**Background**

University labs and small automation shops build robot hands and bench fixtures. For each finger or clamp they need a miniature electric linear actuator. They order it from a catalogue, a few at a time, and fit it to frames they already have.

**Goals**

- Thrust 80 N rated and 160 N for up to 1 s, pushing or pulling.
- Stroke 15 mm, at 28 mm/s under rated thrust.
- Return to a position within ±0.1 mm when approached from the same side, with position feedback to the host.
- Rated thrust for bursts of up to 60 s, starting at 25 °C.
- Factory cost at most €90.

**Constraints**

- The frames have 10 mm bores: body diameter 10 mm, +0/-0.1. Length at most 95 mm with the rod in; mass at most 40 g.
- The frame's front plate holds the body with three M1.2 screws on an 8 mm circle, one at the top. They enter 2 mm at most, and their heads are 1.8 mm across.
- The bore is open on top over its last 20 mm. Leads leave there and must unplug.
- The rod carries a male M4 thread for standard rod ends. The host's pivots keep side loads off it.
- Supply: 12 V at 0.8 A (9.6 W), twice the current at peak, and 3.3 V for sensors. The motor driver belongs to the host.
- Indoor use, dry, 5 to 40 °C.
- 3,000 a year.
- The maker has machining, grinding, sheet-metal, joining and electronics shops. Regular suppliers cast, forge, mould plastics, rubber and metal powder, stamp, print, extrude, heat-treat and plate.

**Design reasoning**

## What 80 N asks of a 10 mm bore

At 28 mm/s, 80 N is 2.2 W of output from 9.6 W, so 7.4 W stays in the body as heat. The peak, 160 N either way, sizes the load path: rod, nut, screw, thrust bearing, housing, mounting screws. In a push the three M1.2 screws carry 53 N each, or 73 MPa on 0.73 mm².

## Everything on one axis

| Choice | Taken | Alternative | Why it loses |
|---|---|---|---|
| Layout | motor, gear and screw in line | motor beside the screw | two equal cylinders in a 10 mm bore get 5 mm each; the thrust bearing alone needs 6 |
| Screw | sliding, 1 mm lead | ball screw | needs less torque, but costs too much for €90 and back-drives freely |
| Reduction | two planetary stages | one stage, 4.25:1 | 2.06 × 4.25 × 0.9 = 7.9 mN·m, which gives 25 N at the nut |
| Motor | brushless | brushed | brushes would run at 30,000 rpm |
| Feedback | on the motor shaft | scale along the rod | the guide barrel fills the tube there |

The cost aim decides the screw. The price is 50% efficiency, which the gearing makes up.

## From 2 mN·m to 80 N

With 2 N lost in guides and bearings, the screw needs 82 N × 1 mm / (2π × 0.50) = 26 mN·m. The motor gives 2.95 × 0.8 = 2.36 mN·m at 0.8 A, less 0.30 of its own drag, or 2.06. Two stages of 1 + 39/12 = 4.25 make 18.06:1, and at 80% efficiency deliver 30 mN·m.

Both stages share one 39-tooth ring of module 0.2, with 12-tooth suns and three 13-tooth planets each. Profile shift brings sun and planet to the 2.6 mm centre distance that the ring sets. A tooth carries under 2 N at rated thrust. At the peak the ring's flanks see 320 MPa, and 304 bears 400. The ring can therefore stay soft, which suits its welds; suns and planets are case-hardened.

The rotor turns at 28 × 60 × 18.06 = 30,300 rpm. A winding of 2.95 mN·m/A and 3.1 Ω then needs 9.4 V, plus 2.2 V for the 0.72 A that 80 N takes, which leaves 0.4 V of the 12.

That winding sets the motor's length. With a 16 mm magnet and an 18 mm winding of 2.68 mN·m/A and 4.5 Ω, a hot magnet and nut friction 0.14 together would leave 75 N, and a warm motor would need 12.1 V. Both are therefore 11.2 mm longer. The same turns would give 2.68 × 27.2 / 16 = 4.56 mN·m/A and 4.5 × 29.2 / 18 = 7.3 Ω; 65% of them, in thicker wire, give the 2.95 and 3.1. I let the drag grow with the magnet, from 0.17 to 0.30 mN·m.

## Screw, nut and thrust bearings

The screw is Tr 3 × 1. Its root, about 1.7 mm, sees 160 / 2.27 mm² = 70 MPa. The bronze nut is 8.1 mm long. With the rod out, 6.5 mm of full thread still engages, and the flanks carry 160 / (π × 2.5 × 0.5 × 6.5) = 6 MPa.

A 3 × 6 × 2.8 thrust ball bearing stands on each side of the screw's collar, one for push and one for pull. Static capacity is 370 N, or 2.3 times the peak. A threaded bronze ring closes the pair, takes out the play and carries the screw radially.

## A rod that slides and cannot turn

Two lugs on the nut run in slots of a barrel inside the tube. At the peak each takes 57 / (2 × 3.7) = 7.7 N. The rod's shank runs in a bronze bush at the front. Fully out, bush and nut span 7.6 mm, with the tip 22.4 mm ahead. A side force comes onto the bush (22.4 + 7.6) / 7.6 = 4 times over, so the rod relies on the host's pivots.

The rod's collar is 5.9 mm across, which leaves the 1.8 mm screw heads 0.15 mm. Spanner flats behind it come out with the stroke, so tightening a rod end does not load the lugs.

## Motor and heat

A 4.2 × 27.2 mm two-pole magnet turns inside a self-supporting winding. Around that lie seventy-two plain rings of 0.35 mm electrical steel. The field turns at 505 Hz, and a solid ring would heat from eddy currents. Without teeth, the winding can fill most of the space between magnet and rings.

The rotor's rear bearing locates it. The front one slides against a wave washer, which preloads both with 8 N/mm × 0.1 mm = 0.8 N.

## Sensors and leads

A board behind the winding carries three Hall latches, a thermistor and the motor socket. Each phase has two 1 A contacts for the 1.6 A peak. A second board under the cap carries an angle chip, facing a magnet on the shaft, and a 9-way signal socket. A flexible strip joins the boards. Latches, thermistor and angle chip are not in the model yet and must be placed on the boards. Both sockets open on top, in line with the top mounting hole. No lead moves.

## Pieces and processes at 3,000 a year

| Pieces | Material | Process | What it asks of the shape |
|---|---|---|---|
| Screw tube, guide body, ring gear, bells, motor shell | stainless 304 | turned; slots and notches milled, ring broached | spigots under each weld; a broach that runs out freely |
| Rod | stainless 303 | turned, milled, ground | relief behind the M4 thread |
| Lead screw | stainless 304 | headed, rolled, ground | collar in one piece |
| Nut, bush, lock ring | phosphor bronze | turned; nut's lugs milled | lead-ins on the bores of bush and ring |
| Sun, pinion, planets | 16MnCr5 | metal injection moulded, case-hardened | straight pull; 24,000 a year carry the moulds, and our hobs are too coarse |
| Carriers | 42CrMo4 | turned, reamed, broached | through holes |
| Motor shaft | stainless 420 | turned, hardened, ground | pinion flat at the end |
| Shaft collar, magnet holder | brass C360 | turned | plain steps |
| Laminations; thrust washers | M270-35A; stainless 301 | stamped | plain rings |
| Winding collar, board spacer, cap | PBT-GF30 | injection moulded | one pull; a side core for the cap's window |
| Boards | FR4 | etched, reflowed | peg holes |

Bearings, planet pins, winding, liner, magnets, wave washer, shim, strip and sockets are bought.

## Closing the tube

The rod enters the tube from the front, since its collar cannot pass the bush; the nut is screwed into it from behind. The guide body is welded to the ring gear, then the tube goes over the barrel. The screw with its bearings runs into the nut from the rear, followed by the lock ring and the two greased gear stages.

The finished motor closes the gear, turned so that the sockets face the top hole. Spacer, encoder board and cap come last. The seams are laser-welded 0.3 mm deep: 160 N on π × 9.7 × 0.3 = 9.1 mm² is 18 MPa. Screws and flanges would not fit in walls of 0.5 mm. A worn unit is therefore exchanged whole; only the leads unplug.

## Check against the brief

| Target | Verdict |
|---|---|
| 80 N rated | not shown, with under 1% to spare when warm: 91 N cold at nut friction 0.12. With the magnet at 56 °C, 6 K above the body after a burst, the screw gets (2.85 × 0.8 - 0.30) × 18.06 × 0.8 = 28.6 mN·m, and at friction 0.14 it needs 82 / (2π × 0.459) = 28.4. A magnet at 80 °C would leave 78 N. Drag and gear efficiency are guesses, so motor and gears are to be tried |
| 160 N for 1 s | not shown: bearing safety is 2.3, but at twice the current, warm and at friction 0.14, the screw gets (2.85 × 1.6 - 0.30) × 18.06 × 0.8 = 61.5 mN·m and needs 57. That is 8% over on the same guesses; the peak is to be measured too |
| 15 mm stroke | met, with 0.2 mm before the front stop |
| 28 mm/s at 80 N | not shown, speed to be measured at 12 V: with magnet and winding at 56 °C and friction 0.14 it takes 9.0 + 0.80 × 3.48 = 11.8 V. That leaves 0.2 V for the driver's own loss, so the catalogue asks for a driver of 0.2 Ω at most, which the buyer has yet to confirm |
| ±0.1 mm, feedback | feedback comes with the angle chip, still to be drawn, one motor turn being 0.055 mm of travel; repeatability to be tested |
| 60 s bursts | body warms 7.4 × 60 / (39 g × 0.45) = 25 K; coil temperature to be tested |
| €90 | not costed, which must be done before release; the sliding screw, moulded gears and catalogue bearings serve it, the long magnet and winding do not |
| 10 mm bore | each section is 10 mm, +0/-0.1; straightness and seams of the welded body to be tested |
| 95 mm, 40 g | length met: 94.4 mm; mass not shown: an estimated 39 g, or a mean 5.7 g/cm³ over the body's 6.9 cm³. Shell, rings, winding and magnet take about 0.5 g per mm, and the motor has no room left to grow; with 1 g in hand, the actuator is to be weighed |
| Front plate, M4 rod end | met: threads 2.3 mm deep, M4 to 6g |
| Leads on top, unplugging | met: the sockets lie 2.0 to 11.1 mm from the rear end, within the open 20 |
| 12 V and 3.3 V, host's driver | 3.3 V feeds the sensors at 25 mA; whether 12 V at 0.8 A suffices hangs on the motor trial |
| Dry, 5 to 40 °C | no seals needed; grease and hot running to be tested |
| 3,000 a year | the processes are chosen for it; shop hours are still to be worked out |

Weak spots that stay open:

- There is no brake. The 7.3° lead angle holds only above friction 0.12, so a hanging load needs a catch in the host. Without one it can sink onto a hand when the power goes, and the catalogue says so beside the rated thrust. The buyer must still be asked whether the frames can have a catch; if not, the actuator needs a brake.
- Running into a hard stop at full speed gives an estimated 900 N, above the bearings' 370 N; the long rotor adds 200 N of it. The catalogue therefore has the driver slow to 5 mm/s near the rear stop, where the blow is 900 × 5 / 28 = 160 N, and halt before the front one. Whether the hosts' drivers can do this is not answered yet; otherwise the stops must be sprung.
- First-stage planets turn on plain pins at 3 × 7,140 = 21,400 rpm. Their life is to be tested.
- With the rod out, guide play lets the tip rock 0.015 + 22.4 × 0.03 / 7.6 = 0.10 mm each way at nominal sizes; I allow 0.14 mm.

I will not release the actuator for production until its motor has been tried, warm and at rated thrust.

design.py (build123d, millimetres) builds the pieces and their assembly, and ends with product, the parts list, where each made piece names the folder of its shop programs. Its other words: bodies: what moves as one, the first standing still; joins: how the copies of a body hold; joints: a tree, each at 0 in the pose drawn; stops: copies that meet at the end of a range; couples: gears, screws, belts and cables; cables: drawn only; order: each copy with the way it comes from, and how far; show: about six seconds of the product at work; stands: false if it is held, hung or bolted down; mounted: what a wall, door or bench holds; planet: wheels on a carrier; carries: the load of its use; yearly: how many are made in a year; spec: the ratings, loads, sizes and flows of such a product; drives: what moves each axis; tools: tool points with their payload. Part 1 of 2:

FILE: design.py
"""Miniature inline push-rod actuator, 10 x 94.4 mm: slotless brushless motor, 18:1 planetary gear, 1 mm lead screw, 15 mm stroke.

Each piece is built along its own z, front end at z = 0, y up. A station is a distance behind the front face of the tube.
A turned piece is a table of steps from front to rear: (diameter, length, chamfer in front, chamfer behind).
"""
import math

from build123d import *


# Outside
BODY_D = 10
TIP_D, TIP_PITCH, TIP_L, TIP_THREAD_L, TIP_NECK_D = 4, 0.7, 5, 3.6, 3.1  # M4 for a rod end or clevis, with a relief before the collar
TIP_CREST_D, TIP_ROOT_D, TIP_ROOT_W, TIP_TURNS = 3.95, 3.12, 0.14, 7  # class 6g: the pitch diameter is 3.48, within 3.433 to 3.523
COLLAR_D, COLLAR_L = 5.9, 2
TUBE_L, GUIDE_FLANGE_L, RING_L, FRONT_FLANGE_L, SHELL_L, REAR_FLANGE_L, CAP_L = 26.3, 0.7, 13, 1, 35.2, 1.2, 10
SEAM = 0.05  # edge break on both sides of each seam
# M1.2 in the front face, for the host's miniature pan screws (JCIS 10-70 type 1): their heads, 1.8 across and no more, pass the collar by 0.15
MOUNT_D, MOUNT_PITCH, MOUNT_CIRCLE, MOUNT_COUNT, MOUNT_ANGLE = 1.2, 0.25, 8, 3, 90
MOUNT_DRILL, MOUNT_THREAD_L, MOUNT_DRILL_L = 0.95, 2.3, 2.8
NOTCH_W = 5.6
SKIRT_L, CAP_D, CAP_EDGE_R, CAP_ROOT_R = 2.6, 8.5, 0.4, 0.3
WINDOW_W, WINDOW_Z, WINDOW_L = 3.8, 7.1, 2
WINDOW_Y = 2.6  # the side core's reach
CAP_FLAT_Y, CAP_FLAT_Z = 3.8, 3.6
STROKE = 15
OVERRUN = 0.2  # between the end of the stroke and the front stop

# Fits, on the diameter
RUN, GUIDE_PLAY, BOND, LUG_PLAY, PIN_PRESS = 0.04, 0.03, 0.03, 0.1, 0.015
LEAD_IN = 0.3
DRILL_POINT = 140

# Rod and guide: fully out, the bush and the nut's land still span 7.6 under a tip 22.4 ahead, which rocks 0.14 each way
WALL_L, LIP_L, ROD_HOLE_D = 3.3, 0.3, 6
ROD_D, COLLAR_SUNK, COLLAR_GAP = 5.5, 0.2, 0.2  # the shank behind the collar
FLATS_AF, FLATS_AT, FLATS_L = 4.5, 0.5, 2.5  # with the rod run out, a spanner holds it here while the rod end is tightened (1 N m at most) or undone
BUSH_D, BUSH_FLANGE_D, BUSH_FLANGE_L = 6.2, 8.3, 0.6
TUBE_BORE, JOINT_D = 8.5, 9  # the seats of the spigots between the sections
BARREL_BORE, BARREL_GAP, SLOT_W, SLOT_R = 6.5, 0.1, 2, 0.75
FINE_PITCH, NUT_THREAD_D, NUT_THREAD_L, NUT_PILOT_D, NUT_PILOT_L = 0.5, 4.5, 3, 4.6, 1.2  # M4.5 x 0.5, which runs out into a pilot with no neck
LUG_D, LUG_L, LUG_RELIEF_D, LUG_ROOT_Y, NUT_HEEL_L = 8.3, 2.6, 1.5, 3.1, 1.3
ROD_BORE, ROD_BORE_GAP, ROD_THREAD_L, ROD_DRILL_L = 3.2, 0.4, 5.2, 6.2

# Lead screw: Tr 3 x 1, right hand, rolled, in a tapped nut; drawn plain like the other rolled and tapped threads
SCREW_D, LEAD, SCREW_BLANK_D, SCREW_TIP_AT = 3, 1, 2.35, 1.2
SCREW_SEAT_L, SCREW_COLLAR_D, SCREW_COLLAR_L = 1.4, 5, 0.8
# A grooved thrust ball bearing F3-6M stands on each side of the screw's collar. Six 1 mm balls give C0a 370 N by ISO 76: safety 2.3 at 160 N
THRUST_BORE, THRUST_D, THRUST_L, THRUST_RING_L, THRUST_STEP = 3, 6, 2.8, 0.9, 0.2
WEB_L, WEB_HOLE_D, THRUST_SEAT_L = 0.8, 3.4, 0.8
# The bronze lock ring, M7.5 x 0.5, seats the rear bearing, takes up the end play of both, and is the screw's radial bearing
LOCK_RING_D, JOURNAL_L, KEY_SLOT_W, KEY_SLOT_L = 7.5, 0.8, 1, 0.6
HUB_D, HUB_L, HUB_GAP, OUTPUT_AF = 4, 1, 0.2, 2.2  # the output carrier's hub and square, 30 MPa at the peak torque

# Gears: two stages of 4.25:1 in one ring. Module 0.2 is finer than the shop's hobs, so suns and planets are metal-injection-moulded
MODULE, PRESSURE_ANGLE, BACKLASH = 0.2, 20, 0.012
SUN_TEETH, PLANET_TEETH, RING_TEETH, PLANETS = 12, 13, 39, 3
SUN_SHIFT, PLANET_SHIFT, RING_TIP_D = 0.3, 0.25, 7.6
PLANET_L, SUN_L, SUN_STUB_L, GEAR_GAP = 2, 2.2, 0.9, 0.05  # the six gaps are the train's end float
TOOTH_LEAD_IN, RING_LEAD_IN, BORE_LEAD_IN, PIN_LEAD_IN = 0.3, 0.45, 0.15, 0.1
CARRIER_D, CARRIER_L, DRIVE_D, DRIVE_AF = 7.2, 1, 2, 1.6  # with the square of the sun
PIN_D, PIN_L, PLANET_BORE = 1, 3, 1.03  # needle rollers, 3 long at most, so that none stands proud of its planet
WASHER_D, WASHER_BORE, WASHER_T = 7.4, 4.2, 0.2  # the rear washer floats in the ring's lead-in, and its bore clears the pinion's teeth wherever it lies
GEAR_ANGLE = 90  # the first planet of each stage stands on top
ORBIT_R = MODULE * (RING_TEETH - PLANET_TEETH) / 2
STAGE_RATIO = 1 + RING_TEETH / SUN_TEETH

# Motor
SPIGOT_L, GEAR_SPIGOT_L = 2, 1
SHAFT_D, PINION_BORE, PINION_FLAT_Y = 1.5, 1, 0.35
BEARING_D, BEARING_L, BEARING_SLIDE, BELL_HOLE_D = 4, 1.2, 0.01, 3.2  # ball bearing 681X
BELL_WEB_L, BELL_RECESS_D = 0.6, 7.6
SHAFT_COLLAR_D, SHAFT_COLLAR_L, SHIM_T = 2.3, 1, 0.1
# The front bearing slides in its seat, and a wave washer of 8 N/mm preloads both with 0.8 N; 55 K of warming adds 0.015 mm, or 0.1 N
WAVE_D, WAVE_T, WAVES, WAVE_FREE_L, WAVE_FITTED_L = 3.9, 0.05, 3, 0.2, 0.1  # pressed flat, it stops the rotor's way to the rear, and springs back
LAMINATION_D, LAMINATION_BORE, LAMINATION_T, LAMINATIONS = 8.94, 7, 0.35, 72
STACK_END, LAND_D = 31.6, 8.6  # the shoulder in the shell
LINER_D, LINER_BORE, LINER_L = 6.9, 6.75, 26.2
WINDING_D, WINDING_BORE, WINDING_L = 6.7, 4.7, 29.2  # the envelope of the baked coil, which is wound for 2.95 mN m/A and 3.1 ohm
COIL_COLLAR_D, COIL_COLLAR_BORE, COIL_SEAT_L, COIL_GAP, LEAD_SLOT_W = 8.15, 5.9, 1.2, 0.8, 0.8  # the collar that stands the winding on the Hall board
MAGNET_D, MAGNET_L, HALL_GAP = 4.2, 27.2, 1.3

# Rear bell, boards and cap
BOARD_T = 0.8
HALL_BOARD_D, HALL_BOARD_HOLE, TONGUE_W, TONGUE_D = 8, 2, 5.4, 8.8
LEDGE_Z, SOLDER_ROOM_D, SOLDER_ROOM_L = 2.1, 7.5, 0.6  # the Hall board's ledge sets the motor socket midway between the shell's end and the cap
NOTCH_Y, NOTCH_R, NOTCH_L = 0.5, 0.75, 3.25
PILOT_D, PILOT_L, KEY_Y = 8.25, 1.6, 3.6
TAP_R, TAP_ANGLES, TAP_HOLE = 3.2, (30, 150, 330), 0.4  # coil leads, unevenly spaced so that the winding fits one way only
BOARD_PEG_D, BOARD_PEG_L, BOARD_PEG_HOLE = 0.6, 0.7, 0.65  # two pegs centre and clock each board
HALL_PEGS, ENCODER_PEGS = [(-3.3, 0), (3.3, 0)], [(-2.15, -1.4), (2.15, -1.4)]
LINK_WAYS, LINK_PITCH, LINK_T, LINK_BEND_R = 6, 0.4, 0.1, 0.3  # the flexible strip from board to board
LINK_Y, LINK_END_Y, LINK_PAD_L = -2.95, -1.7, 0.6
LINK_SLOT_L, LINK_SLOT_W = 3.2, 1
MOTOR_SOCKET, MOTOR_SOCKET_Y, MOTOR_WAYS, MOTOR_PITCH = (4.8, 3, 1), 2.8, 7, 0.635
SIGNAL_SOCKET, SIGNAL_SOCKET_Y = (4.2, 3, 0.9), 0.7
FLEX_W, FLEX_T = 3.05, 0.3  # the mouth for the host's signal cable
HOLDER_D, HOLDER_HUB_L, HOLDER_FLOOR_L, HOLDER_POCKET_L = 3.7, 0.8, 0.7, 1.3
SENSE_MAGNET_D, SENSE_MAGNET_L = 3, 1
ENCODER_BOARD_D, ENCODER_FLAT_Y = 6.6, 2.9
SPACER_WALL, SPACER_FLAT_Y, SPACER_BOSS_D, SPACER_GAP_ANGLES = 0.9, 3, 0.9, (236, 304)  # open for the link strip
PEG_D, PEG_L, PEG_R, PEG_ANGLES, PEG_HOLE, PEG_HOLE_L = 0.7, 0.7, 2.85, (135, 315), 0.8, 0.9
CAP_PLAY, CAP_BORE, CAP_BORE_FLAT_Y, DRAFT = 0.1, 7, 3.1, 0.6

# Stations
RING_AT = TUBE_L + GUIDE_FLANGE_L
SHELL_AT = RING_AT + RING_L + FRONT_FLANGE_L
CAP_AT = SHELL_AT + SHELL_L + REAR_FLANGE_L
ROD_AT = -COLLAR_L - TIP_L
BUSH_AT = COLLAR_SUNK + COLLAR_GAP
GUIDE_AT = WALL_L + BUSH_FLANGE_L + BARREL_GAP
LUG_AT = WALL_L + BUSH_FLANGE_L + OVERRUN + STROKE
NUT_AT = LUG_AT - NUT_PILOT_L - NUT_THREAD_L
WEB_AT = LUG_AT + LUG_L + NUT_HEEL_L
THRUST_AT = WEB_AT + WEB_L
SCREW_COLLAR_AT = THRUST_AT + THRUST_L
THRUST_END = SCREW_COLLAR_AT + SCREW_COLLAR_L + THRUST_L
LOCK_AT = THRUST_END - THRUST_SEAT_L
FRONT_BELL_AT = RING_AT + RING_L - GEAR_SPIGOT_L
STAGE_L = CARRIER_L + PLANET_L + WASHER_T + 3 * GEAR_GAP
FIRST_CARRIER_AT = FRONT_BELL_AT - STAGE_L
OUTPUT_CARRIER_AT = FIRST_CARRIER_AT - STAGE_L
HUB_AT = OUTPUT_CARRIER_AT - HUB_L
GUIDE_END = OUTPUT_CARRIER_AT - HUB_GAP
PINION_AT = FRONT_BELL_AT - SUN_L
FRONT_BEARING_AT = FRONT_BELL_AT + SHAFT_COLLAR_L + SHIM_T
STACK_AT = SHELL_AT + STACK_END - LAMINATIONS * LAMINATION_T
STACK_MIDDLE = STACK_AT + LAMINATIONS * LAMINATION_T / 2
REAR_BELL_AT = SHELL_AT + SHELL_L - SPIGOT_L
HALL_BOARD_AT = REAR_BELL_AT + LEDGE_Z - BOARD_T
WINDING_END = HALL_BOARD_AT - COIL_GAP
REAR_BEARING_AT = CAP_AT + PILOT_L - BEARING_L
SPACER_AT = CAP_AT + PILOT_L
HOLDER_AT = SPACER_AT + SHIM_T
SENSE_MAGNET_AT = HOLDER_AT + HOLDER_HUB_L + HOLDER_FLOOR_L
ENCODER_BOARD_AT = CAP_AT + WINDOW_Z - BOARD_T
AXIS_HEIGHT = BODY_D / 2

# Lengths that follow from the stations
ROD_L = LUG_AT - ROD_AT
SHANK_Z = COLLAR_SUNK - ROD_AT
ROD_SEAT_L = NUT_PILOT_L + FINE_PITCH  # clears the pilot and the run-out of the nut's thread
ROD_BORE_L = LUG_AT - SCREW_TIP_AT + ROD_BORE_GAP
BUSH_L = WALL_L + BUSH_FLANGE_L - BUSH_AT
GUIDE_L = GUIDE_END - GUIDE_AT
SLOT_L = WEB_AT - GUIDE_AT
NUT_L, NUT_SPIGOT_L = WEB_AT - NUT_AT, LUG_AT - NUT_AT
OUTPUT_CARRIER_L = HUB_L + CARRIER_L
SCREW_L = HUB_AT + OUTPUT_CARRIER_L - SCREW_TIP_AT
SCREW_COLLAR_Z = SCREW_COLLAR_AT - SCREW_TIP_AT
SCREW_THREAD_L = SCREW_COLLAR_Z - SCREW_SEAT_L - LEAD
LOCK_RING_L = GUIDE_END - LOCK_AT
LOCK_RING_TAP_L = LOCK_RING_L + 1.5 * FINE_PITCH
RING_MOUTH_L = OUTPUT_CARRIER_AT - RING_AT
RING_SEAT_L = GEAR_SPIGOT_L + 0.1
SHAFT_L = SENSE_MAGNET_AT - SHIM_T - PINION_AT
FRONT_BELL_L = GEAR_SPIGOT_L + FRONT_FLANGE_L + SPIGOT_L
FRONT_SEAT_L = SHAFT_COLLAR_L + SHIM_T + BEARING_L + WAVE_FITTED_L
REAR_BELL_L = SPIGOT_L + REAR_FLANGE_L + PILOT_L
COIL_COLLAR_L = COIL_SEAT_L + COIL_GAP
SPACER_L = ENCODER_BOARD_AT - SPACER_AT
SPIGOT_D, BARREL_D = JOINT_D - BOND, TUBE_BORE - GUIDE_PLAY
SHANK_D, NUT_D, JOURNAL_D = ROD_D - GUIDE_PLAY, BARREL_BORE - GUIDE_PLAY, THRUST_BORE - GUIDE_PLAY

# Steps of the turned pieces
TUBE_OUTSIDE = [(BODY_D, TUBE_L, 0.15, SEAM)]
TUBE_INSIDE = [(ROD_HOLE_D, LIP_L, SEAM, (BUSH_D - ROD_HOLE_D) / 2), (BUSH_D, WALL_L - LIP_L, 0, 0.2), (TUBE_BORE, TUBE_L - WALL_L, 0, LEAD_IN)]
BUSH_OUTSIDE = [(BUSH_D - BOND, BUSH_L - BUSH_FLANGE_L, 0.1, 0), (BUSH_FLANGE_D, BUSH_FLANGE_L, 0.1, 0.1)]
BUSH_INSIDE = [(ROD_D, BUSH_L, 0.05, 0.1)]
ROD_OUTSIDE = [(TIP_CREST_D, TIP_THREAD_L, 0.4, 0.3), (TIP_NECK_D, TIP_L - TIP_THREAD_L, 0, 0), (COLLAR_D, COLLAR_L + COLLAR_SUNK, 0.15, 0.15),
               (SHANK_D, ROD_L - SHANK_Z, 0, 0.15)]
NUT_OUTSIDE = [(NUT_THREAD_D, NUT_THREAD_L, LEAD_IN, 0), (NUT_PILOT_D, NUT_PILOT_L, (NUT_PILOT_D - NUT_THREAD_D) / 2, 0), (LUG_D, LUG_L, 0.1, 0), (NUT_D, NUT_HEEL_L, 0, 0.1)]
NUT_INSIDE = [(SCREW_D, NUT_L, 0, 0)]
SCREW_OUTSIDE = [(SCREW_D, SCREW_THREAD_L, LEAD_IN, 0), (SCREW_BLANK_D, LEAD, 0, 0), (THRUST_BORE, SCREW_SEAT_L, (THRUST_BORE - SCREW_BLANK_D) / 2, 0),
                 (SCREW_COLLAR_D, SCREW_COLLAR_L, 0.1, 0.1), (THRUST_BORE, SCREW_SEAT_L, 0, 0),
                 (JOURNAL_D, SCREW_L - SCREW_COLLAR_Z - SCREW_COLLAR_L - SCREW_SEAT_L, 0, LEAD_IN)]
GUIDE_OUTSIDE = [(BARREL_D, TUBE_L - GUIDE_AT, LEAD_IN, 0), (BODY_D, GUIDE_FLANGE_L, SEAM, SEAM), (SPIGOT_D, GUIDE_END - RING_AT, 0, LEAD_IN)]
GUIDE_INSIDE = [(BARREL_BORE, SLOT_L, LEAD_IN, 0), (WEB_HOLE_D, WEB_L, 0, 0), (THRUST_D, THRUST_SEAT_L, 0, 0.2),
                (LOCK_RING_D - FINE_PITCH, GUIDE_END - THRUST_AT - THRUST_SEAT_L - LOCK_RING_TAP_L, 0, 0), (LOCK_RING_D, LOCK_RING_TAP_L, 0, SEAM)]
LOCK_RING_OUTSIDE = [(LOCK_RING_D, LOCK_RING_L, LEAD_IN, 0)]
LOCK_RING_INSIDE = [(THRUST_D, THRUST_SEAT_L, 0.15, 0), (THRUST_BORE, JOURNAL_L, 0.1, 0), (HUB_D + 2 * HUB_GAP, LOCK_RING_L - THRUST_SEAT_L - JOURNAL_L, 0, 0)]
RING_OUTSIDE = [(BODY_D, RING_L, SEAM, SEAM)]
RING_INSIDE = [(JOINT_D, RING_MOUTH_L, 0.15, 0), (RING_TIP_D, RING_L - RING_MOUTH_L - RING_SEAT_L, 0, RING_LEAD_IN), (JOINT_D, RING_SEAT_L, 0, 0.15)]
CARRIER_OUTSIDE = [(CARRIER_D, CARRIER_L, 0.1, 0.1)]
CARRIER_INSIDE = [(DRIVE_AF, CARRIER_L, BORE_LEAD_IN, 0)]
OUTPUT_CARRIER_OUTSIDE = [(HUB_D, HUB_L, LEAD_IN, 0), *CARRIER_OUTSIDE]
OUTPUT_CARRIER_INSIDE = [(OUTPUT_AF, OUTPUT_CARRIER_L, 0.25, 0)]
FRONT_BELL_OUTSIDE = [(SPIGOT_D, GEAR_SPIGOT_L, 0.2, 0), (BODY_D, FRONT_FLANGE_L, SEAM, SEAM), (SPIGOT_D, SPIGOT_L, 0, LEAD_IN)]
FRONT_BELL_INSIDE = [(BEARING_D + BEARING_SLIDE, FRONT_SEAT_L, LEAD_IN, 0), (BELL_HOLE_D, BELL_WEB_L, 0, 0), (BELL_RECESS_D, FRONT_BELL_L - FRONT_SEAT_L - BELL_WEB_L, 0, 0.1)]
SHELL_OUTSIDE = [(BODY_D, SHELL_L, SEAM, SEAM)]
SHELL_INSIDE = [(JOINT_D, STACK_END, 0.15, 0), (LAND_D, SHELL_L - STACK_END - SPIGOT_L - 0.2, 0, 0), (JOINT_D, SPIGOT_L + 0.2, 0, 0.15)]
SHAFT_OUTSIDE = [(PINION_BORE - RUN, SUN_L, 0.1, 0), (SHAFT_D, SHAFT_L - SUN_L, 0.1, 0.15)]
SHAFT_COLLAR_OUTSIDE = [(SHAFT_COLLAR_D, SHAFT_COLLAR_L, 0.05, 0.05)]
SHAFT_COLLAR_INSIDE = [(SHAFT_D + 0.05, SHAFT_COLLAR_L, 0, 0)]
COIL_COLLAR_OUTSIDE = [(COIL_COLLAR_D, COIL_COLLAR_L, 0, 0.2)]
COIL_COLLAR_INSIDE = [(WINDING_D + 0.05, COIL_SEAT_L, 0.2, 0), (COIL_COLLAR_BORE, COIL_GAP, 0, 0)]
REAR_BELL_OUTSIDE = [(SPIGOT_D, SPIGOT_L, 0.2, 0), (BODY_D, REAR_FLANGE_L, SEAM, SEAM), (PILOT_D, PILOT_L, 0, LEAD_IN)]
REAR_BELL_INSIDE = [(HALL_BOARD_D + 0.2, LEDGE_Z, 0.1, 0), (SOLDER_ROOM_D, SOLDER_ROOM_L, 0, 0),
                    (BELL_HOLE_D, REAR_BELL_L - LEDGE_Z - SOLDER_ROOM_L - BEARING_L, 0, 0), (BEARING_D, BEARING_L, 0, 0.1)]
HOLDER_OUTSIDE = [(SHAFT_COLLAR_D, HOLDER_HUB_L, 0.05, 0), (HOLDER_D, HOLDER_FLOOR_L + HOLDER_POCKET_L, 0.1, 0)]
HOLDER_INSIDE = [(SHAFT_D + 0.05, HOLDER_HUB_L + HOLDER_FLOOR_L, 0, 0), (SENSE_MAGNET_D + 0.05, HOLDER_POCKET_L, 0, 0.05)]


def contour(steps, bore=False):
    """The corners (diameter, z) along a table of steps. A chamfer narrows a shaft and widens a bore."""
    corners, z, way = [], 0, 2 if bore else -2
    for d, length, front, rear in steps:
        corners += [(d + way * front, z), (d, z + front)] if front else [(d, z)]
        z += length
        corners += [(d, z - rear), (d + way * rear, z)] if rear else [(d, z)]
    return [b for a, b in zip([None] + corners, corners) if not a or math.dist(a, b) > 1e-6]


def half_section(outside, inside=()):
    """What is revolved about z to give a turned piece."""
    outer = contour(outside)
    inner = contour(inside, bore=True) or [(0, 0), (0, outer[-1][1])]
    with BuildSketch(Plane.XZ) as section:
        with BuildLine():
            Polyline(*[(d / 2, z) for d, z in outer + inner[::-1]], close=True)
        make_face()
    return section.sketch


def drilled_section(d, depth):
    """Half of a blind hole that goes up from z = 0 and ends in the drill's point."""
    point = d / 2 / math.tan(math.radians(DRILL_POINT / 2))
    return [(0, 0), (d / 2, 0), (d / 2, depth), (0, depth + point)]


def polar(r, angle):
    return r * math.cos(math.radians(angle)), r * math.sin(math.radians(angle))


def helical_groove(corners, lead, first, turns):
    """A right-hand groove, one turn a solid. corners: its section as (diameter, z off its middle); the middle crosses +x at z = first."""
    with BuildPart() as turn:
        with BuildLine():
            path = Helix(lead, lead, corners[0][0] / 2)
        with BuildSketch(Plane.XZ):
            Polygon(*[(d / 2, z) for d, z in corners], align=None)
        sweep(path=path, is_frenet=True)
    return [Pos(0, 0, first + k * lead) * turn.part for k in range(turns)]


def vee(root_d, outer_d, root_w):
    mouth = root_w / 2 + (outer_d - root_d) / 2 * math.tan(math.radians(30))
    return [(root_d, -root_w / 2), (outer_d, -mouth), (outer_d, mouth), (root_d, root_w / 2)]


def flank(teeth, shift, thinner, root_r, tip_r):
    """One involute flank from root to tip, as (radius, degrees off the tooth's middle)."""
    alpha = math.radians(PRESSURE_ANGLE)
    base_r = MODULE * teeth / 2 * math.cos(alpha)
    half = (math.pi / 2 + 2 * shift * math.tan(alpha) - thinner / MODULE) / teeth + math.tan(alpha) - alpha
    first, last = (math.sqrt(max((r / base_r) ** 2 - 1, 0)) for r in (root_r, tip_r))
    rolls = [first + (last - first) * k / 4 for k in range(5)]
    return [(base_r * math.hypot(1, roll), math.degrees(half - roll + math.atan(roll))) for roll in rolls]


def toothed(teeth, side, root_r):
    """A gear's outline with a tooth on +x."""
    pitch, (foot_r, foot), (tip_r, tip) = 360 / teeth, side[0], side[-1]
    with BuildSketch() as outline:
        with BuildLine():
            for middle in (k * pitch for k in range(teeth)):
                for way in (-1, 1):
                    Spline(*[polar(r, middle + way * off) for r, off in side])
                    if foot_r > root_r + 0.001:
                        Line(polar(root_r, middle + way * foot), polar(foot_r, middle + way * foot))
                ThreePointArc(polar(tip_r, middle - tip), polar(tip_r, middle), polar(tip_r, middle + tip))
                ThreePointArc(polar(root_r, middle + foot), polar(root_r, middle + pitch / 2), polar(root_r, middle + pitch - foot))
        make_face()
    return outline.sketch


def tip_d(teeth, shift):
    return MODULE * (teeth + 2 * shift + 2)


def spur(teeth, shift):
    root_r = MODULE * (teeth / 2 + shift - 1.25)
    return toothed(teeth, flank(teeth, shift, BACKLASH, root_r, tip_d(teeth, shift) / 2), root_r)


def gear_blank(teeth, shift, length, rear_lead_in, inside=()):
    """The half section that chamfers a gear's tooth ends; it stands a little outside the tips."""
    over = 0.02
    return half_section([(tip_d(teeth, shift) + 2 * over, length, TOOTH_LEAD_IN + over, rear_lead_in and rear_lead_in + over)], inside)


RING_GAP_FLANK = flank(RING_TEETH, PLANET_SHIFT, -BACKLASH, RING_TIP_D / 2, MODULE * (RING_TEETH / 2 + PLANET_SHIFT + 1.25))


def make_screw_tube():
    with BuildPart() as tube:
        revolve(half_section(TUBE_OUTSIDE, TUBE_INSIDE), Axis.Z)
        with Locations(Plane.XY.reverse()):
            with PolarLocations(MOUNT_CIRCLE / 2, MOUNT_COUNT, -MOUNT_ANGLE):
                Hole(MOUNT_D / 2, MOUNT_THREAD_L)
        for k in range(MOUNT_COUNT):
            hole = Plane((*polar(MOUNT_CIRCLE / 2, MOUNT_ANGLE + k * 360 / MOUNT_COUNT), 0), (1, 0, 0), (0, -1, 0))
            with BuildSketch(hole):
                Polygon(*drilled_section(MOUNT_DRILL, MOUNT_DRILL_L), align=None)
            revolve(axis=Axis(hole.origin, (0, 0, 1)), mode=Mode.SUBTRACT)
    return tube.part


def make_guide_bush():
    with BuildPart() as bush:
        revolve(half_section(BUSH_OUTSIDE, BUSH_INSIDE), Axis.Z)
    return bush.part


def make_rod():
    with BuildPart() as rod:
        revolve(half_section(ROD_OUTSIDE), Axis.Z)
        for turn in helical_groove(vee(TIP_ROOT_D, TIP_D + 0.1, TIP_ROOT_W), TIP_PITCH, TIP_THREAD_L - (TIP_TURNS - 1) * TIP_PITCH, TIP_TURNS):
            add(turn, mode=Mode.SUBTRACT)
        # The bore for the screw, and the tapped seat for the nut
        for d, depth in ((ROD_BORE, ROD_BORE_L), (NUT_THREAD_D - FINE_PITCH, ROD_DRILL_L)):
            with BuildSketch(Plane.XZ):
                Polygon(*[(r, ROD_L - z) for r, z in drilled_section(d, depth)][::-1], align=None)
            revolve(axis=Axis.Z, mode=Mode.SUBTRACT)
        with Locations((0, 0, ROD_L)):
            CounterBoreHole(NUT_THREAD_D / 2, (NUT_PILOT_D + BOND) / 2, ROD_SEAT_L, ROD_THREAD_L)
        # Two spanner flats
        with BuildSketch(Plane.XY.offset(FLATS_AT - ROD_AT)):
            Circle(ROD_D)
            Rectangle(3 * ROD_D, FLATS_AF - LUG_PLAY, mode=Mode.SUBTRACT)
        extrude(amount=FLATS_L, mode=Mode.SUBTRACT)
    return rod.part


def make_nut():
    with BuildPart() as nut:
        revolve(half_section(NUT_OUTSIDE, NUT_INSIDE), Axis.Z)
        # Two lugs are left standing on the round that slides in the barrel, with a relief beside each flank.
        with BuildSketch(Plane.XY.offset(NUT_SPIGOT_L)):
            Circle(BODY_D / 2)
            Circle(NUT_D / 2, mode=Mode.SUBTRACT)
            with GridLocations(SLOT_W - LUG_PLAY + LUG_RELIEF_D, 2 * LUG_ROOT_Y, 2, 2):
                Circle(LUG_RELIEF_D / 2)
            Rectangle(SLOT_W - LUG_PLAY, 2 * BODY_D, mode=Mode.SUBTRACT)
        extrude(amount=LUG_L + NUT_HEEL_L, mode=Mode.SUBTRACT)
    return nut.part


def make_lead_screw():
    with BuildPart() as screw:
        revolve(half_section(SCREW_OUTSIDE), Axis.Z)
        with BuildSketch(Plane.XY.offset(SCREW_L)):
            Circle(SCREW_D)
            Rectangle(OUTPUT_AF - BOND, OUTPUT_AF - BOND, mode=Mode.SUBTRACT)
        extrude(amount=-OUTPUT_CARRIER_L, mode=Mode.SUBTRACT)
    return screw.part


def make_guide_body():
    with BuildPart() as body:
        revolve(half_section(GUIDE_OUTSIDE, GUIDE_INSIDE), Axis.Z)
        with BuildSketch(Plane.XZ):
            RectangleRounded(SLOT_W, 2 * SLOT_L, SLOT_R)
        extrude(amount=BODY_D, both=True, mode=Mode.SUBTRACT)
    return body.part


def make_lock_ring():
    with BuildPart() as ring:
        revolve(half_section(LOCK_RING_OUTSIDE, LOCK_RING_INSIDE), Axis.Z)
        # The slot takes a forked key.
        with BuildSketch(Plane.XY.offset(LOCK_RING_L)):
            Rectangle(BODY_D, KEY_SLOT_W)
        extrude(amount=-KEY_SLOT_L, mode=Mode.SUBTRACT)
    return ring.part


def make_ring_gear():
    with BuildPart() as ring:
        revolve(half_section(RING_OUTSIDE, RING_INSIDE), Axis.Z)
        extrude(toothed(RING_TEETH, RING_GAP_FLANK, RING_TIP_D / 2 - 0.1), RING_L, (0, 0, 1), mode=Mode.SUBTRACT)
    return ring.part


def make_carrier(outside=CARRIER_OUTSIDE, inside=CARRIER_INSIDE):
    across, length = inside[0][:2]
    with BuildPart() as carrier:
        revolve(half_section(outside, inside), Axis.Z)
        with Locations((0, 0, length)), PolarLocations(ORBIT_R, PLANETS):
            CounterSinkHole((PIN_D - PIN_PRESS) / 2, PIN_D / 2 + PIN_LEAD_IN, counter_sink_angle=90)
        with BuildSketch():
            Rectangle(across, across)
        extrude(amount=length, mode=Mode.SUBTRACT)
    return carrier.part


def make_output_carrier():
    return make_carrier(OUTPUT_CARRIER_OUTSIDE, OUTPUT_CARRIER_INSIDE)


def make_sun():
    with BuildPart() as sun:
        extrude(spur(SUN_TEETH, SUN_SHIFT), SUN_L, (0, 0, 1))
        revolve(gear_blank(SUN_TEETH, SUN_SHIFT, SUN_L, 0), Axis.Z, mode=Mode.INTERSECT)
        with BuildSketch(Plane.XY.offset(SUN_L)):
            Circle(DRIVE_D / 2)
            Rectangle(DRIVE_AF - RUN, DRIVE_AF - RUN, mode=Mode.INTERSECT)
        extrude(amount=SUN_STUB_L)
    return sun.part


def make_pinion():
    with BuildPart() as pinion:
        extrude(spur(SUN_TEETH, SUN_SHIFT), SUN_L, (0, 0, 1))
        revolve(gear_blank(SUN_TEETH, SUN_SHIFT, SUN_L, 0), Axis.Z, mode=Mode.INTERSECT)
        extrude(keyed_circle(PINION_BORE, PINION_FLAT_Y), SUN_L, (0, 0, 1), mode=Mode.SUBTRACT)
    return pinion.part


def make_planet(bore=PLANET_BORE, length=PLANET_L):
    lead_in = BORE_LEAD_IN + (PLANET_BORE - bore) / 2
    with BuildPart() as planet:
        extrude(spur(PLANET_TEETH, PLANET_SHIFT), length, (0, 0, 1))
        revolve(gear_blank(PLANET_TEETH, PLANET_SHIFT, length, TOOTH_LEAD_IN, [(bore, length, lead_in, lead_in)]), Axis.Z, mode=Mode.INTERSECT)
    return planet.part


def annulus(d, bore):
    with BuildSketch() as face:
        Circle(d / 2)
        Circle(bore / 2, mode=Mode.SUBTRACT)
    return face.sketch


def make_thrust_washer():
    with BuildPart() as washer:
        extrude(annulus(WASHER_D, WASHER_BORE), WASHER_T)
    return washer.part


def make_front_bell():
    with BuildPart() as bell:
        revolve(half_section(FRONT_BELL_OUTSIDE, FRONT_BELL_INSIDE), Axis.Z)
    return bell.part


def make_motor_shell():
    with BuildPart() as shell:
        revolve(half_section(SHELL_OUTSIDE, SHELL_INSIDE), Axis.Z)
    return shell.part


def make_lamination():
    with BuildPart() as lamination:
        extrude(annulus(LAMINATION_D, LAMINATION_BORE), LAMINATION_T)
    return lamination.part


def make_motor_shaft():
    with BuildPart() as shaft:
        revolve(half_section(SHAFT_OUTSIDE), Axis.Z)
        with BuildSketch():
            with Locations((0, PINION_FLAT_Y - RUN / 2)):
                Rectangle(SHAFT_D, SHAFT_D, align=(Align.CENTER, Align.MIN))
        extrude(amount=SUN_L, mode=Mode.SUBTRACT)
    return shaft.part


def make_shaft_collar():
    with BuildPart() as collar:
        revolve(half_section(SHAFT_COLLAR_OUTSIDE, SHAFT_COLLAR_INSIDE), Axis.Z)
    return collar.part


def make_magnet_holder():
    with BuildPart() as holder:
        revolve(half_section(HOLDER_OUTSIDE, HOLDER_INSIDE), Axis.Z)
    return holder.part


def make_winding_collar():
    """Seats the winding's end square and at its distance from the Hall board, into which it is pegged."""
    with BuildPart() as collar:
        revolve(half_section(COIL_COLLAR_OUTSIDE, COIL_COLLAR_INSIDE), Axis.Z)
        # Three slots pass the coil leads.
        with BuildSketch():
            for angle in TAP_ANGLES:
                SlotCenterPoint(polar(TAP_R / 2, angle), polar(TAP_R, angle), LEAD_SLOT_W)
        extrude(amount=COIL_COLLAR_L, mode=Mode.SUBTRACT)
        with BuildSketch(Plane.XY.offset(COIL_COLLAR_L)):
            with Locations(*HALL_PEGS):
                Circle(BOARD_PEG_D / 2)
        extrude(amount=BOARD_PEG_L)
        chamfer(collar.edges().group_by(Axis.Z)[-1], BORE_LEAD_IN)
    return collar.part


def make_rear_bell():
    with BuildPart() as bell:
        revolve(half_section(REAR_BELL_OUTSIDE, REAR_BELL_INSIDE), Axis.Z)
        # The notch keys the Hall board and opens the motor socket.
        with BuildSketch():
            with Locations((0, NOTCH_Y + BODY_D / 2)):
                RectangleRounded(NOTCH_W, BODY_D, NOTCH_R)
        extrude(amount=NOTCH_L, mode=Mode.SUBTRACT)
        # The flat keys the cap.
        with BuildSketch(Plane.XY.offset(REAR_BELL_L)):
            with Locations((0, KEY_Y)):
                Rectangle(NOTCH_W, BODY_D, align=(Align.CENTER, Align.MIN))
        extrude(amount=-PILOT_L, mode=Mode.SUBTRACT)
        # The slot passes the link strip.
        with BuildSketch():
            with Locations((0, LINK_Y)):
                SlotOverall(LINK_SLOT_L, LINK_SLOT_W)
        extrude(amount=REAR_BELL_L, mode=Mode.SUBTRACT)
        # Two holes take the board spacer's pegs.
        with Locations(*[(*polar(PEG_R, angle), REAR_BELL_L) for angle in PEG_ANGLES]):
            Hole(PEG_HOLE / 2, PEG_HOLE_L)
    return bell.part


def hall_board_outline():
    with BuildSketch() as outline:
        Rectangle(TONGUE_W, BODY_D, align=(Align.CENTER, Align.MIN))
        Circle(TONGUE_D / 2, mode=Mode.INTERSECT)
        Circle(HALL_BOARD_D / 2)
        fillet(outline.vertices().filter_by_position(Axis.Y, 1, 3.2), 0.5)
        Circle(HALL_BOARD_HOLE / 2, mode=Mode.SUBTRACT)
    return outline.sketch


def make_hall_board():
    with BuildPart() as board:
        extrude(hall_board_outline(), BOARD_T)
        with Locations(*[polar(TAP_R, angle) for angle in TAP_ANGLES]):
            Hole(TAP_HOLE / 2)
        with Locations(*HALL_PEGS):
            Hole(BOARD_PEG_HOLE / 2)
    return board.part


def keyed_circle(d, flat_y, z=0):
    """A circle with a flat on top."""
    with BuildSketch(Plane.XY.offset(z)) as face:
        Circle(d / 2)
        with Locations((0, flat_y)):
            Rectangle(d, d, align=(Align.CENTER, Align.MIN), mode=Mode.SUBTRACT)
    return face.sketch


def make_board_spacer():
    """Pegged to the bell and to the encoder board, it holds the angle chip within 0.15 of the magnet's axis."""
    first, last = SPACER_GAP_ANGLES
    with BuildPart() as spacer:
        with BuildSketch():
            add(keyed_circle(ENCODER_BOARD_D, SPACER_FLAT_Y))
            add(keyed_circle(ENCODER_BOARD_D - 2 * SPACER_WALL, SPACER_FLAT_Y - SPACER_WALL), mode=Mode.SUBTRACT)
            Polygon((0, 0), *[polar(BODY_D, angle) for angle in (first, (first + last) / 2, last)], align=None, mode=Mode.SUBTRACT)
        extrude(amount=SPACER_L, taper=DRAFT)
        with BuildSketch():
            with Locations(*[polar(PEG_R, angle) for angle in PEG_ANGLES]):
                Circle(PEG_D / 2)
        extrude(amount=-PEG_L)
        with BuildSketch():
            with Locations(*ENCODER_PEGS):
                Circle(SPACER_BOSS_D / 2)
        extrude(amount=SPACER_L, taper=DRAFT)
        with BuildSketch(Plane.XY.offset(SPACER_L)):
            with Locations(*ENCODER_PEGS):
                Circle(BOARD_PEG_D / 2)
        extrude(amount=BOARD_PEG_L)
        ends = spacer.edges().group_by(Axis.Z)
        chamfer(ends[0] + ends[-1], BORE_LEAD_IN)
    return spacer.part


def encoder_board_outline():
    """The link strip folds over the lower flat."""
    with BuildSketch() as outline:
        add(keyed_circle(ENCODER_BOARD_D, ENCODER_FLAT_Y))
        with Locations((0, LINK_Y + LINK_T / 2 + LINK_BEND_R)):
            Rectangle(BODY_D, BODY_D, align=(Align.CENTER, Align.MAX), mode=Mode.SUBTRACT)
    return outline.sketch


def make_encoder_board():
    with BuildPart() as board:
        extrude(encoder_board_outline(), BOARD_T)
        with Locations(*ENCODER_PEGS):
            Hole(BOARD_PEG_HOLE / 2)
    return board.part


def cap_skin():
    with BuildPart() as skin:
        with BuildSketch():
            Circle(BODY_D / 2)
        extrude(amount=SKIRT_L, taper=DRAFT)
        with BuildSketch(Plane.XY.offset(SKIRT_L)):
            Circle(CAP_D / 2)
        extrude(amount=CAP_L - SKIRT_L, taper=DRAFT)
        fillet(skin.edges().group_by(Axis.Z)[-1], CAP_EDGE_R)
        fillet(skin.edges().filter_by(GeomType.CIRCLE).filter_by_position(Axis.Z, SKIRT_L - 0.1, SKIRT_L + 0.1).sort_by(SortBy.RADIUS)[0], CAP_ROOT_R)
    return skin.part


def cap_room():
    """The seat on the bell, and the room for spacer, board and socket."""
    seat_l = PILOT_L + 2 * CAP_PLAY
    with BuildPart() as room:
        for d, flat_y, start, end in ((PILOT_D + 2 * CAP_PLAY, KEY_Y + CAP_PLAY, 0, seat_l), (CAP_BORE, CAP_BORE_FLAT_Y, seat_l, WINDOW_Z + WINDOW_L)):
            extrude(keyed_circle(d, flat_y, start), end - start, taper=DRAFT)
    return room.part


def cap_window():
    """The window over the signal socket and the flat that leads to it, both formed by one side core."""
    with BuildPart() as window:
        with BuildSketch(Plane.YZ):
            Polygon((CAP_FLAT_Y, CAP_FLAT_Z), (BODY_D, CAP_FLAT_Z - 0.5), (BODY_D, WINDOW_Z), (CAP_FLAT_Y, WINDOW_Z), align=None)
        extrude(amount=WINDOW_W / 2 + 0.2, both=True)
        with Locations((0, WINDOW_Y, WINDOW_Z)):
            Box(WINDOW_W, BODY_D - WINDOW_Y, WINDOW_L, align=(Align.CENTER, Align.MIN, Align.MIN))
    return window.part


def make_rear_cap():
    with BuildPart() as cap:
        add(cap_skin())
        add(cap_room(), mode=Mode.SUBTRACT)
        add(cap_window(), mode=Mode.SUBTRACT)
    return cap.part


# Bought parts

def make_sleeve(d, bore, length):
    with BuildPart() as sleeve:
        extrude(annulus(d, bore), length)
    return sleeve.part


def make_pin(d, length):
    with BuildPart() as pin:
        revolve(half_section([(d, length, 0.1, 0.1)]), Axis.Z)
    return pin.part


def make_inner_ring(bore, d, length):
    with BuildPart() as ring:
        revolve(half_section([(bore + 0.3 * (d - bore), length, 0, 0)], [(bore, length, 0.1, 0.1)]), Axis.Z)
    return ring.part


def make_outer_ring(bore, d, length):
    # Balls and cage are one band, set back from both faces
    land, band = d - 0.3 * (d - bore), bore + 0.3 * (d - bore) + 0.1
    with BuildPart() as ring:
        revolve(half_section([(d, length, 0.1, 0.1)], [(land, 0.2, 0, 0), (band, length - 0.4, 0, 0), (land, 0.2, 0, 0)]), Axis.Z)
    return ring.part


def make_shaft_ring():
    with BuildPart() as ring:
        revolve(half_section([(THRUST_D - THRUST_STEP, THRUST_RING_L, 0.1, 0)], [(THRUST_BORE, THRUST_RING_L, 0.1, 0)]), Axis.Z)
    return ring.part


def make_housing_ring():
    # Balls and cage are one band on the housing ring
    band = THRUST_L - 2 * THRUST_RING_L
    with BuildPart() as ring:
        revolve(half_section([(THRUST_D, THRUST_RING_L, 0.1, 0), (THRUST_D - 2 * THRUST_STEP, band, 0, 0.3)], [(THRUST_BORE + THRUST_STEP, THRUST_RING_L + band, 0, 0.3)]), Axis.Z)
    return ring.part


def make_wave_washer():
    # At its free height, about z = 0
    swing = (WAVE_FREE_L - WAVE_T) / 2
    with BuildPart() as washer:
        with BuildLine():
            rims = [Spline(*[(*polar(d / 2, angle), swing * math.cos(math.radians(WAVES * angle)) - WAVE_T / 2) for angle in range(0, 360, 10)], periodic=True, mode=Mode.PRIVATE)
                    for d in (BELL_HOLE_D, WAVE_D)]
        add(Solid.extrude(Face.make_surface_from_curves(*[rim.edge() for rim in rims]), (0, 0, WAVE_T)))
    return washer.part


def make_motor_socket():
    # Side entry, its mouth toward +y; one way of the seven takes the plug's guide post, which keys it; the envelope of its class
    with BuildPart() as socket:
        Box(*MOTOR_SOCKET, align=(Align.CENTER, Align.CENTER, Align.MIN))
        with BuildSketch(Plane.XZ.offset(-MOTOR_SOCKET[1] / 2)):
            with Locations((0, MOTOR_SOCKET[2] / 2)), GridLocations(MOTOR_PITCH, 0, MOTOR_WAYS, 1):
                Circle(0.2)
        extrude(amount=2, mode=Mode.SUBTRACT)
    return socket.part


def make_signal_socket():
    # Side entry for a flexible cable, its mouth toward +y: the envelope of its class, without contacts
    with BuildPart() as socket:
        Box(*SIGNAL_SOCKET, align=(Align.CENTER, Align.CENTER, Align.MIN))
        with Locations((0, SIGNAL_SOCKET[1] / 2, SIGNAL_SOCKET[2] / 2)):
            Box(FLEX_W, 2, FLEX_T, align=(Align.CENTER, Align.MAX, Align.CENTER), mode=Mode.SUBTRACT)
    return socket.part


def make_link_strip():
    # One end lies on the rear face of each board.
    rise = ENCODER_BOARD_AT - HALL_BOARD_AT
    with BuildPart() as strip:
        with BuildSketch(Plane.YZ):
            with BuildLine():
                FilletPolyline(*[(y, z + LINK_T / 2) for y, z in ((LINK_END_Y, 0), (LINK_Y, 0), (LINK_Y, rise), (LINK_END_Y, rise))], radius=LINK_BEND_R + LINK_T / 2)
                offset(amount=LINK_T / 2, kind=Kind.INTERSECTION)
            make_face()
        extrude(amount=(LINK_WAYS + 1) * LINK_PITCH / 2, both=True)
    return strip.part


def point(station, r=0, angle=0):
    across, up = polar(r, angle)
    return [station, across, AXIS_HEIGHT + up]


def at(station, turn=0, r=0, angle=0):
    """A piece's place: its z along the actuator, its y up, then turned about its own axis."""
    return Plane(point(station, r, angle), (0, 1, 0), (1, 0, 0)).location * Rot(0, 0, turn)


def back(station):
    """The place of a piece that is put in with its front end to the rear."""
    return at(station) * Rot(0, 180, 0)

PLANET_ANGLES = [GEAR_ANGLE + k * 360 / PLANETS for k in range(PLANETS)]
CARRIER_STATIONS = (OUTPUT_CARRIER_AT, FIRST_CARRIER_AT)
BEARING_STATIONS = (FRONT_BEARING_AT, REAR_BEARING_AT)

if __name__ == "__main__":
    planet, pin, washer, lamination = make_planet(), make_pin(PIN_D, PIN_L), make_thrust_washer(), make_lamination()
    thrust_inner, thrust_outer = make_shaft_ring(), make_housing_ring()
    motor_inner, motor_outer = make_inner_ring(SHAFT_D, BEARING_D, BEARING_L), make_outer_ring(SHAFT_D, BEARING_D, BEARING_L)
    shim = make_sleeve(SHAFT_COLLAR_D, SHAFT_D + 0.05, SHIM_T)
    assembly = Compound(children=[
        at(0) * make_screw_tube(),  # Screw tube-1
        at(BUSH_AT) * make_guide_bush(),  # Guide bush-1
        at(ROD_AT) * make_rod(),  # Rod-1
        at(NUT_AT) * make_nut(),  # Nut-1
        at(SCREW_TIP_AT, GEAR_ANGLE) * make_lead_screw(),  # Lead screw-1
        at(GUIDE_AT) * make_guide_body(),  # Guide body-1
        *[place * thrust_inner for place in (back(SCREW_COLLAR_AT), at(SCREW_COLLAR_AT + SCREW_COLLAR_L))],  # Screw bearing inner ring
        *[place * thrust_outer for place in (at(THRUST_AT), back(THRUST_END))],  # Screw bearing outer ring
        at(LOCK_AT) * make_lock_ring(),  # Lock ring-1
        at(RING_AT, GEAR_ANGLE) * make_ring_gear(),  # Ring gear-1
        at(HUB_AT, GEAR_ANGLE) * make_output_carrier(),  # Output carrier-1
        at(FIRST_CARRIER_AT, GEAR_ANGLE) * make_carrier(),  # Carrier-1
        at(FIRST_CARRIER_AT - SUN_L, GEAR_ANGLE) * make_sun(),  # Sun-1
        at(PINION_AT, GEAR_ANGLE) * make_pinion(),  # Pinion-1
        *[at(s, 0, ORBIT_R, a) * pin for s in CARRIER_STATIONS for a in PLANET_ANGLES],  # Planet pin
        *[at(s + CARRIER_L + GEAR_GAP, a, ORBIT_R, a) * planet for s in CARRIER_STATIONS for a in PLANET_ANGLES],  # Planet
        *[at(s + STAGE_L - GEAR_GAP - WASHER_T) * washer for s in CARRIER_STATIONS],  # Thrust washer
        at(FRONT_BELL_AT) * make_front_bell(),  # Front bell-1
        at(SHELL_AT) * make_motor_shell(),  # Motor shell-1
        *[at(SHELL_AT + STACK_END - (k + 1) * LAMINATION_T) * lamination for k in range(LAMINATIONS)],  # Lamination
        at(STACK_MIDDLE - LINER_L / 2) * make_sleeve(LINER_D, LINER_BORE, LINER_L),  # Liner-1
        at(WINDING_END - WINDING_L) * make_sleeve(WINDING_D, WINDING_BORE, WINDING_L),  # Stator winding-1
        at(HALL_BOARD_AT - COIL_COLLAR_L) * make_winding_collar(),  # Winding collar-1
        at(PINION_AT, GEAR_ANGLE) * make_motor_shaft(),  # Motor shaft-1
        at(HALL_BOARD_AT - HALL_GAP - MAGNET_L) * make_sleeve(MAGNET_D, SHAFT_D + BOND, MAGNET_L),  # Rotor magnet-1
        *[at(s) * motor_inner for s in BEARING_STATIONS],  # Motor bearing inner ring
        *[at(s) * motor_outer for s in BEARING_STATIONS],  # Motor bearing outer ring
        at(FRONT_BEARING_AT + BEARING_L + WAVE_FITTED_L / 2) * make_wave_washer(),  # Wave washer-1
        at(FRONT_BEARING_AT - SHAFT_COLLAR_L) * make_shaft_collar(),  # Shaft collar-1
        at(HOLDER_AT - SHIM_T) * shim,  # Shim-1
        at(REAR_BELL_AT) * make_rear_bell(),  # Rear bell-1
        at(HALL_BOARD_AT) * make_hall_board(),  # Hall board-1
        at(HALL_BOARD_AT + BOARD_T, 0, MOTOR_SOCKET_Y, 90) * make_motor_socket(),  # Motor socket-1
        at(HOLDER_AT) * make_magnet_holder(),  # Magnet holder-1
        at(SENSE_MAGNET_AT) * make_pin(SENSE_MAGNET_D, SENSE_MAGNET_L),  # Encoder magnet-1
        at(HALL_BOARD_AT + BOARD_T) * make_link_strip(),  # Link strip-1
        at(SPACER_AT) * make_board_spacer(),  # Board spacer-1
        at(ENCODER_BOARD_AT) * make_encoder_board(),  # Encoder board-1
        at(ENCODER_BOARD_AT + BOARD_T, 0, SIGNAL_SOCKET_Y, 90) * make_signal_socket(),  # Signal socket-1
        at(CAP_AT) * make_rear_cap(),  # Rear cap-1
    ])


def made(name, material, finish, *threads):
    return {name: {"folder": name.lower().replace(" ", "_"), "material": material, "finish": finish, **({"threads": list(threads)} if threads else {})}}


def bought(name, title, material, finish, grams, **words):
    return {name: {"bought": title, "material": material, "finish": finish, "grams": grams, **words}}


def thread(male, d, pitch, start, end, centre=(0, 0)):
    return {"male": male, "d": d, "pitch": pitch, "from": [*centre, start], "to": [*centre, end]}


def copies(name, *numbers):
    return [f"{name}-{n}" for n in numbers]


def put(names, way=None, travel=0):
    return {"put": [names] if isinstance(names, str) else names, **({"from": way, "travel": travel} if way else {})}


def lead(d, finish, start, end, r, angle):
    return {"d": d, "finish": finish, "through": [["housing", point(start, r, angle), REAR], ["housing", point(end, r, angle), REAR]]}


FRONT, REAR = [-1, 0, 0], [1, 0, 0]
STAINLESS, WELDABLE, BRIGHT = "stainless steel 303", "stainless steel 304", "stainless steel"
GEAR_STEEL, CARRIER_STEEL = "case-hardening steel 16MnCr5", "alloy steel 42CrMo4"
SCREW_BEARING, MOTOR_BEARING = "thrust ball bearing F3-6M, grooved, 3 x 6 x 2.8", "ball bearing 681X, 1.5 x 4 x 1.2"
STACK = copies("Lamination", *range(1, LAMINATIONS + 1))
# Each stage: its carrier's body, its sun's body and copy, and its planets' numbers
STAGES = (("screw", "first carrier", "Sun-1", (1, 2, 3)), ("first carrier", "rotor", "Pinion-1", (4, 5, 6)))

product = {
    "name": "Miniature lead-screw push-rod actuator, 10 mm",
    "yearly": 3000,
    "pieces": {
        **made("Screw tube", WELDABLE, BRIGHT,
               *[thread(False, MOUNT_D, MOUNT_PITCH, 0, MOUNT_THREAD_L, polar(MOUNT_CIRCLE / 2, MOUNT_ANGLE + k * 360 / MOUNT_COUNT)) for k in range(MOUNT_COUNT)]),
        **made("Guide bush", "phosphor bronze", "bronze"),
        **made("Rod", STAINLESS, BRIGHT, thread(True, TIP_D, TIP_PITCH, 0, TIP_THREAD_L), thread(False, NUT_THREAD_D, FINE_PITCH, ROD_L - ROD_THREAD_L, ROD_L - ROD_SEAT_L)),
        **made("Nut", "phosphor bronze", "bronze", thread(True, NUT_THREAD_D, FINE_PITCH, 0, NUT_THREAD_L), thread(False, SCREW_D, LEAD, 0, NUT_L)),
        **made("Lead screw", WELDABLE, BRIGHT, thread(True, SCREW_D, LEAD, 0, SCREW_THREAD_L)),
        **made("Guide body", WELDABLE, BRIGHT, thread(False, LOCK_RING_D, FINE_PITCH, GUIDE_L - LOCK_RING_TAP_L, GUIDE_L)),
        **made("Lock ring", "phosphor bronze", "bronze", thread(True, LOCK_RING_D, FINE_PITCH, 0, LOCK_RING_L)),
        # The ring is welded at both ends and stays soft: its hollow flanks see 230 MPa at the rated force and 320 at the peak, and 304 bears 400
        **made("Ring gear", WELDABLE, BRIGHT),
        **made("Output carrier", CARRIER_STEEL, "steel"),
        **made("Carrier", CARRIER_STEEL, "steel"),
        **made("Sun", GEAR_STEEL, "steel"),
        **made("Pinion", GEAR_STEEL, "steel"),
        **made("Planet", GEAR_STEEL, "steel"),
        **made("Thrust washer", "stainless spring steel 301", BRIGHT),
        **made("Front bell", WELDABLE, BRIGHT),
        **made("Motor shell", WELDABLE, BRIGHT),
        **made("Lamination", "electrical steel M270-35A", "steel"),
        **made("Motor shaft", "stainless steel 420", BRIGHT),
        **made("Shaft collar", "brass C360", "brass"),
        **made("Magnet holder", "brass C360", "brass"),
        **made("Rear bell", WELDABLE, BRIGHT),
        **made("Hall board", "FR4", "black plastic"),
        **made("Encoder board", "FR4", "black plastic"),
        **made("Winding collar", "PBT-GF30", "black plastic"),
        **made("Board spacer", "PBT-GF30", "black plastic"),
        **made("Rear cap", "PBT-GF30", "black plastic"),
        **bought("Screw bearing inner ring", SCREW_BEARING, "bearing steel 100Cr6", "steel", 0.13),
        **bought("Screw bearing outer ring", SCREW_BEARING, "bearing steel 100Cr6", "steel", 0.2),
        **bought("Motor bearing inner ring", MOTOR_BEARING, "bearing steel 100Cr6", "steel", 0.02),
        **bought("Motor bearing outer ring", MOTOR_BEARING, "bearing steel 100Cr6", "steel", 0.06),
        **bought("Planet pin", "needle roller 1 x 3, grade 2, length +0/-0.14", "bearing steel 100Cr6", "steel", 0.02),
        **bought("Wave washer", "wave spring washer for a 4 mm bearing, 3.2 x 3.9 x 0.05, 0.2 high", "stainless spring steel 301", "steel", 0.002, flexible=True),
        **bought("Shim", "shim washer 1.55 x 2.3 x 0.1", "stainless spring steel 301", "steel", 0.002),
        **bought("Liner", "polyimide insulating sleeve 6.9 x 6.75 x 26.2", "polyimide", "#b5651d plastic", 0.09),
        **bought("Stator winding", "slotless brushless motor stator winding 6.7 x 4.7 x 29.2, three-phase, 12 V 0.8 A", "copper", "copper", 3.08),
        **bought("Rotor magnet", "motor rotor magnet NdFeB N45SH 4.2 x 1.5 x 27.2, two-pole", "NdFeB", "nickel", 2.47),
        **bought("Encoder magnet", "disc magnet NdFeB 3 x 1, magnetised across", "NdFeB", "nickel", 0.05),
        **bought("Link strip", "flexible jumper cable, polyimide, 6-way, 0.4 mm pitch, solder ends on opposite sides", "polyimide", "#b5651d plastic", 0.01, flexible=True),
        **bought("Motor socket", "nano strip connector, socket, 0.635 mm pitch, 6 contacts to MIL-DTL-32139 (1 A each) and a guide hole", "LCP", "black plastic", 0.03),
        **bought("Signal socket", "FPC connector, 9-way, 0.3 mm pitch, push-in", "LCP", "black plastic", 0.02),
    },
    "bodies": {
        "housing": ["Screw tube-1"],
        "rod": ["Rod-1", "Nut-1"],
        "screw": ["Lead screw-1", "Output carrier-1", *copies("Screw bearing inner ring", 1, 2), *copies("Planet pin", 1, 2, 3)],
        "first carrier": ["Carrier-1", "Sun-1", *copies("Planet pin", 4, 5, 6)],
        "rotor": ["Motor shaft-1", "Rotor magnet-1", "Pinion-1", "Shaft collar-1", "Shim-1", "Magnet holder-1", "Encoder magnet-1", *copies("Motor bearing inner ring", 1, 2)],
        **{f"planet {n}": [f"Planet-{n}"] for *_, numbers in STAGES for n in numbers},
    },
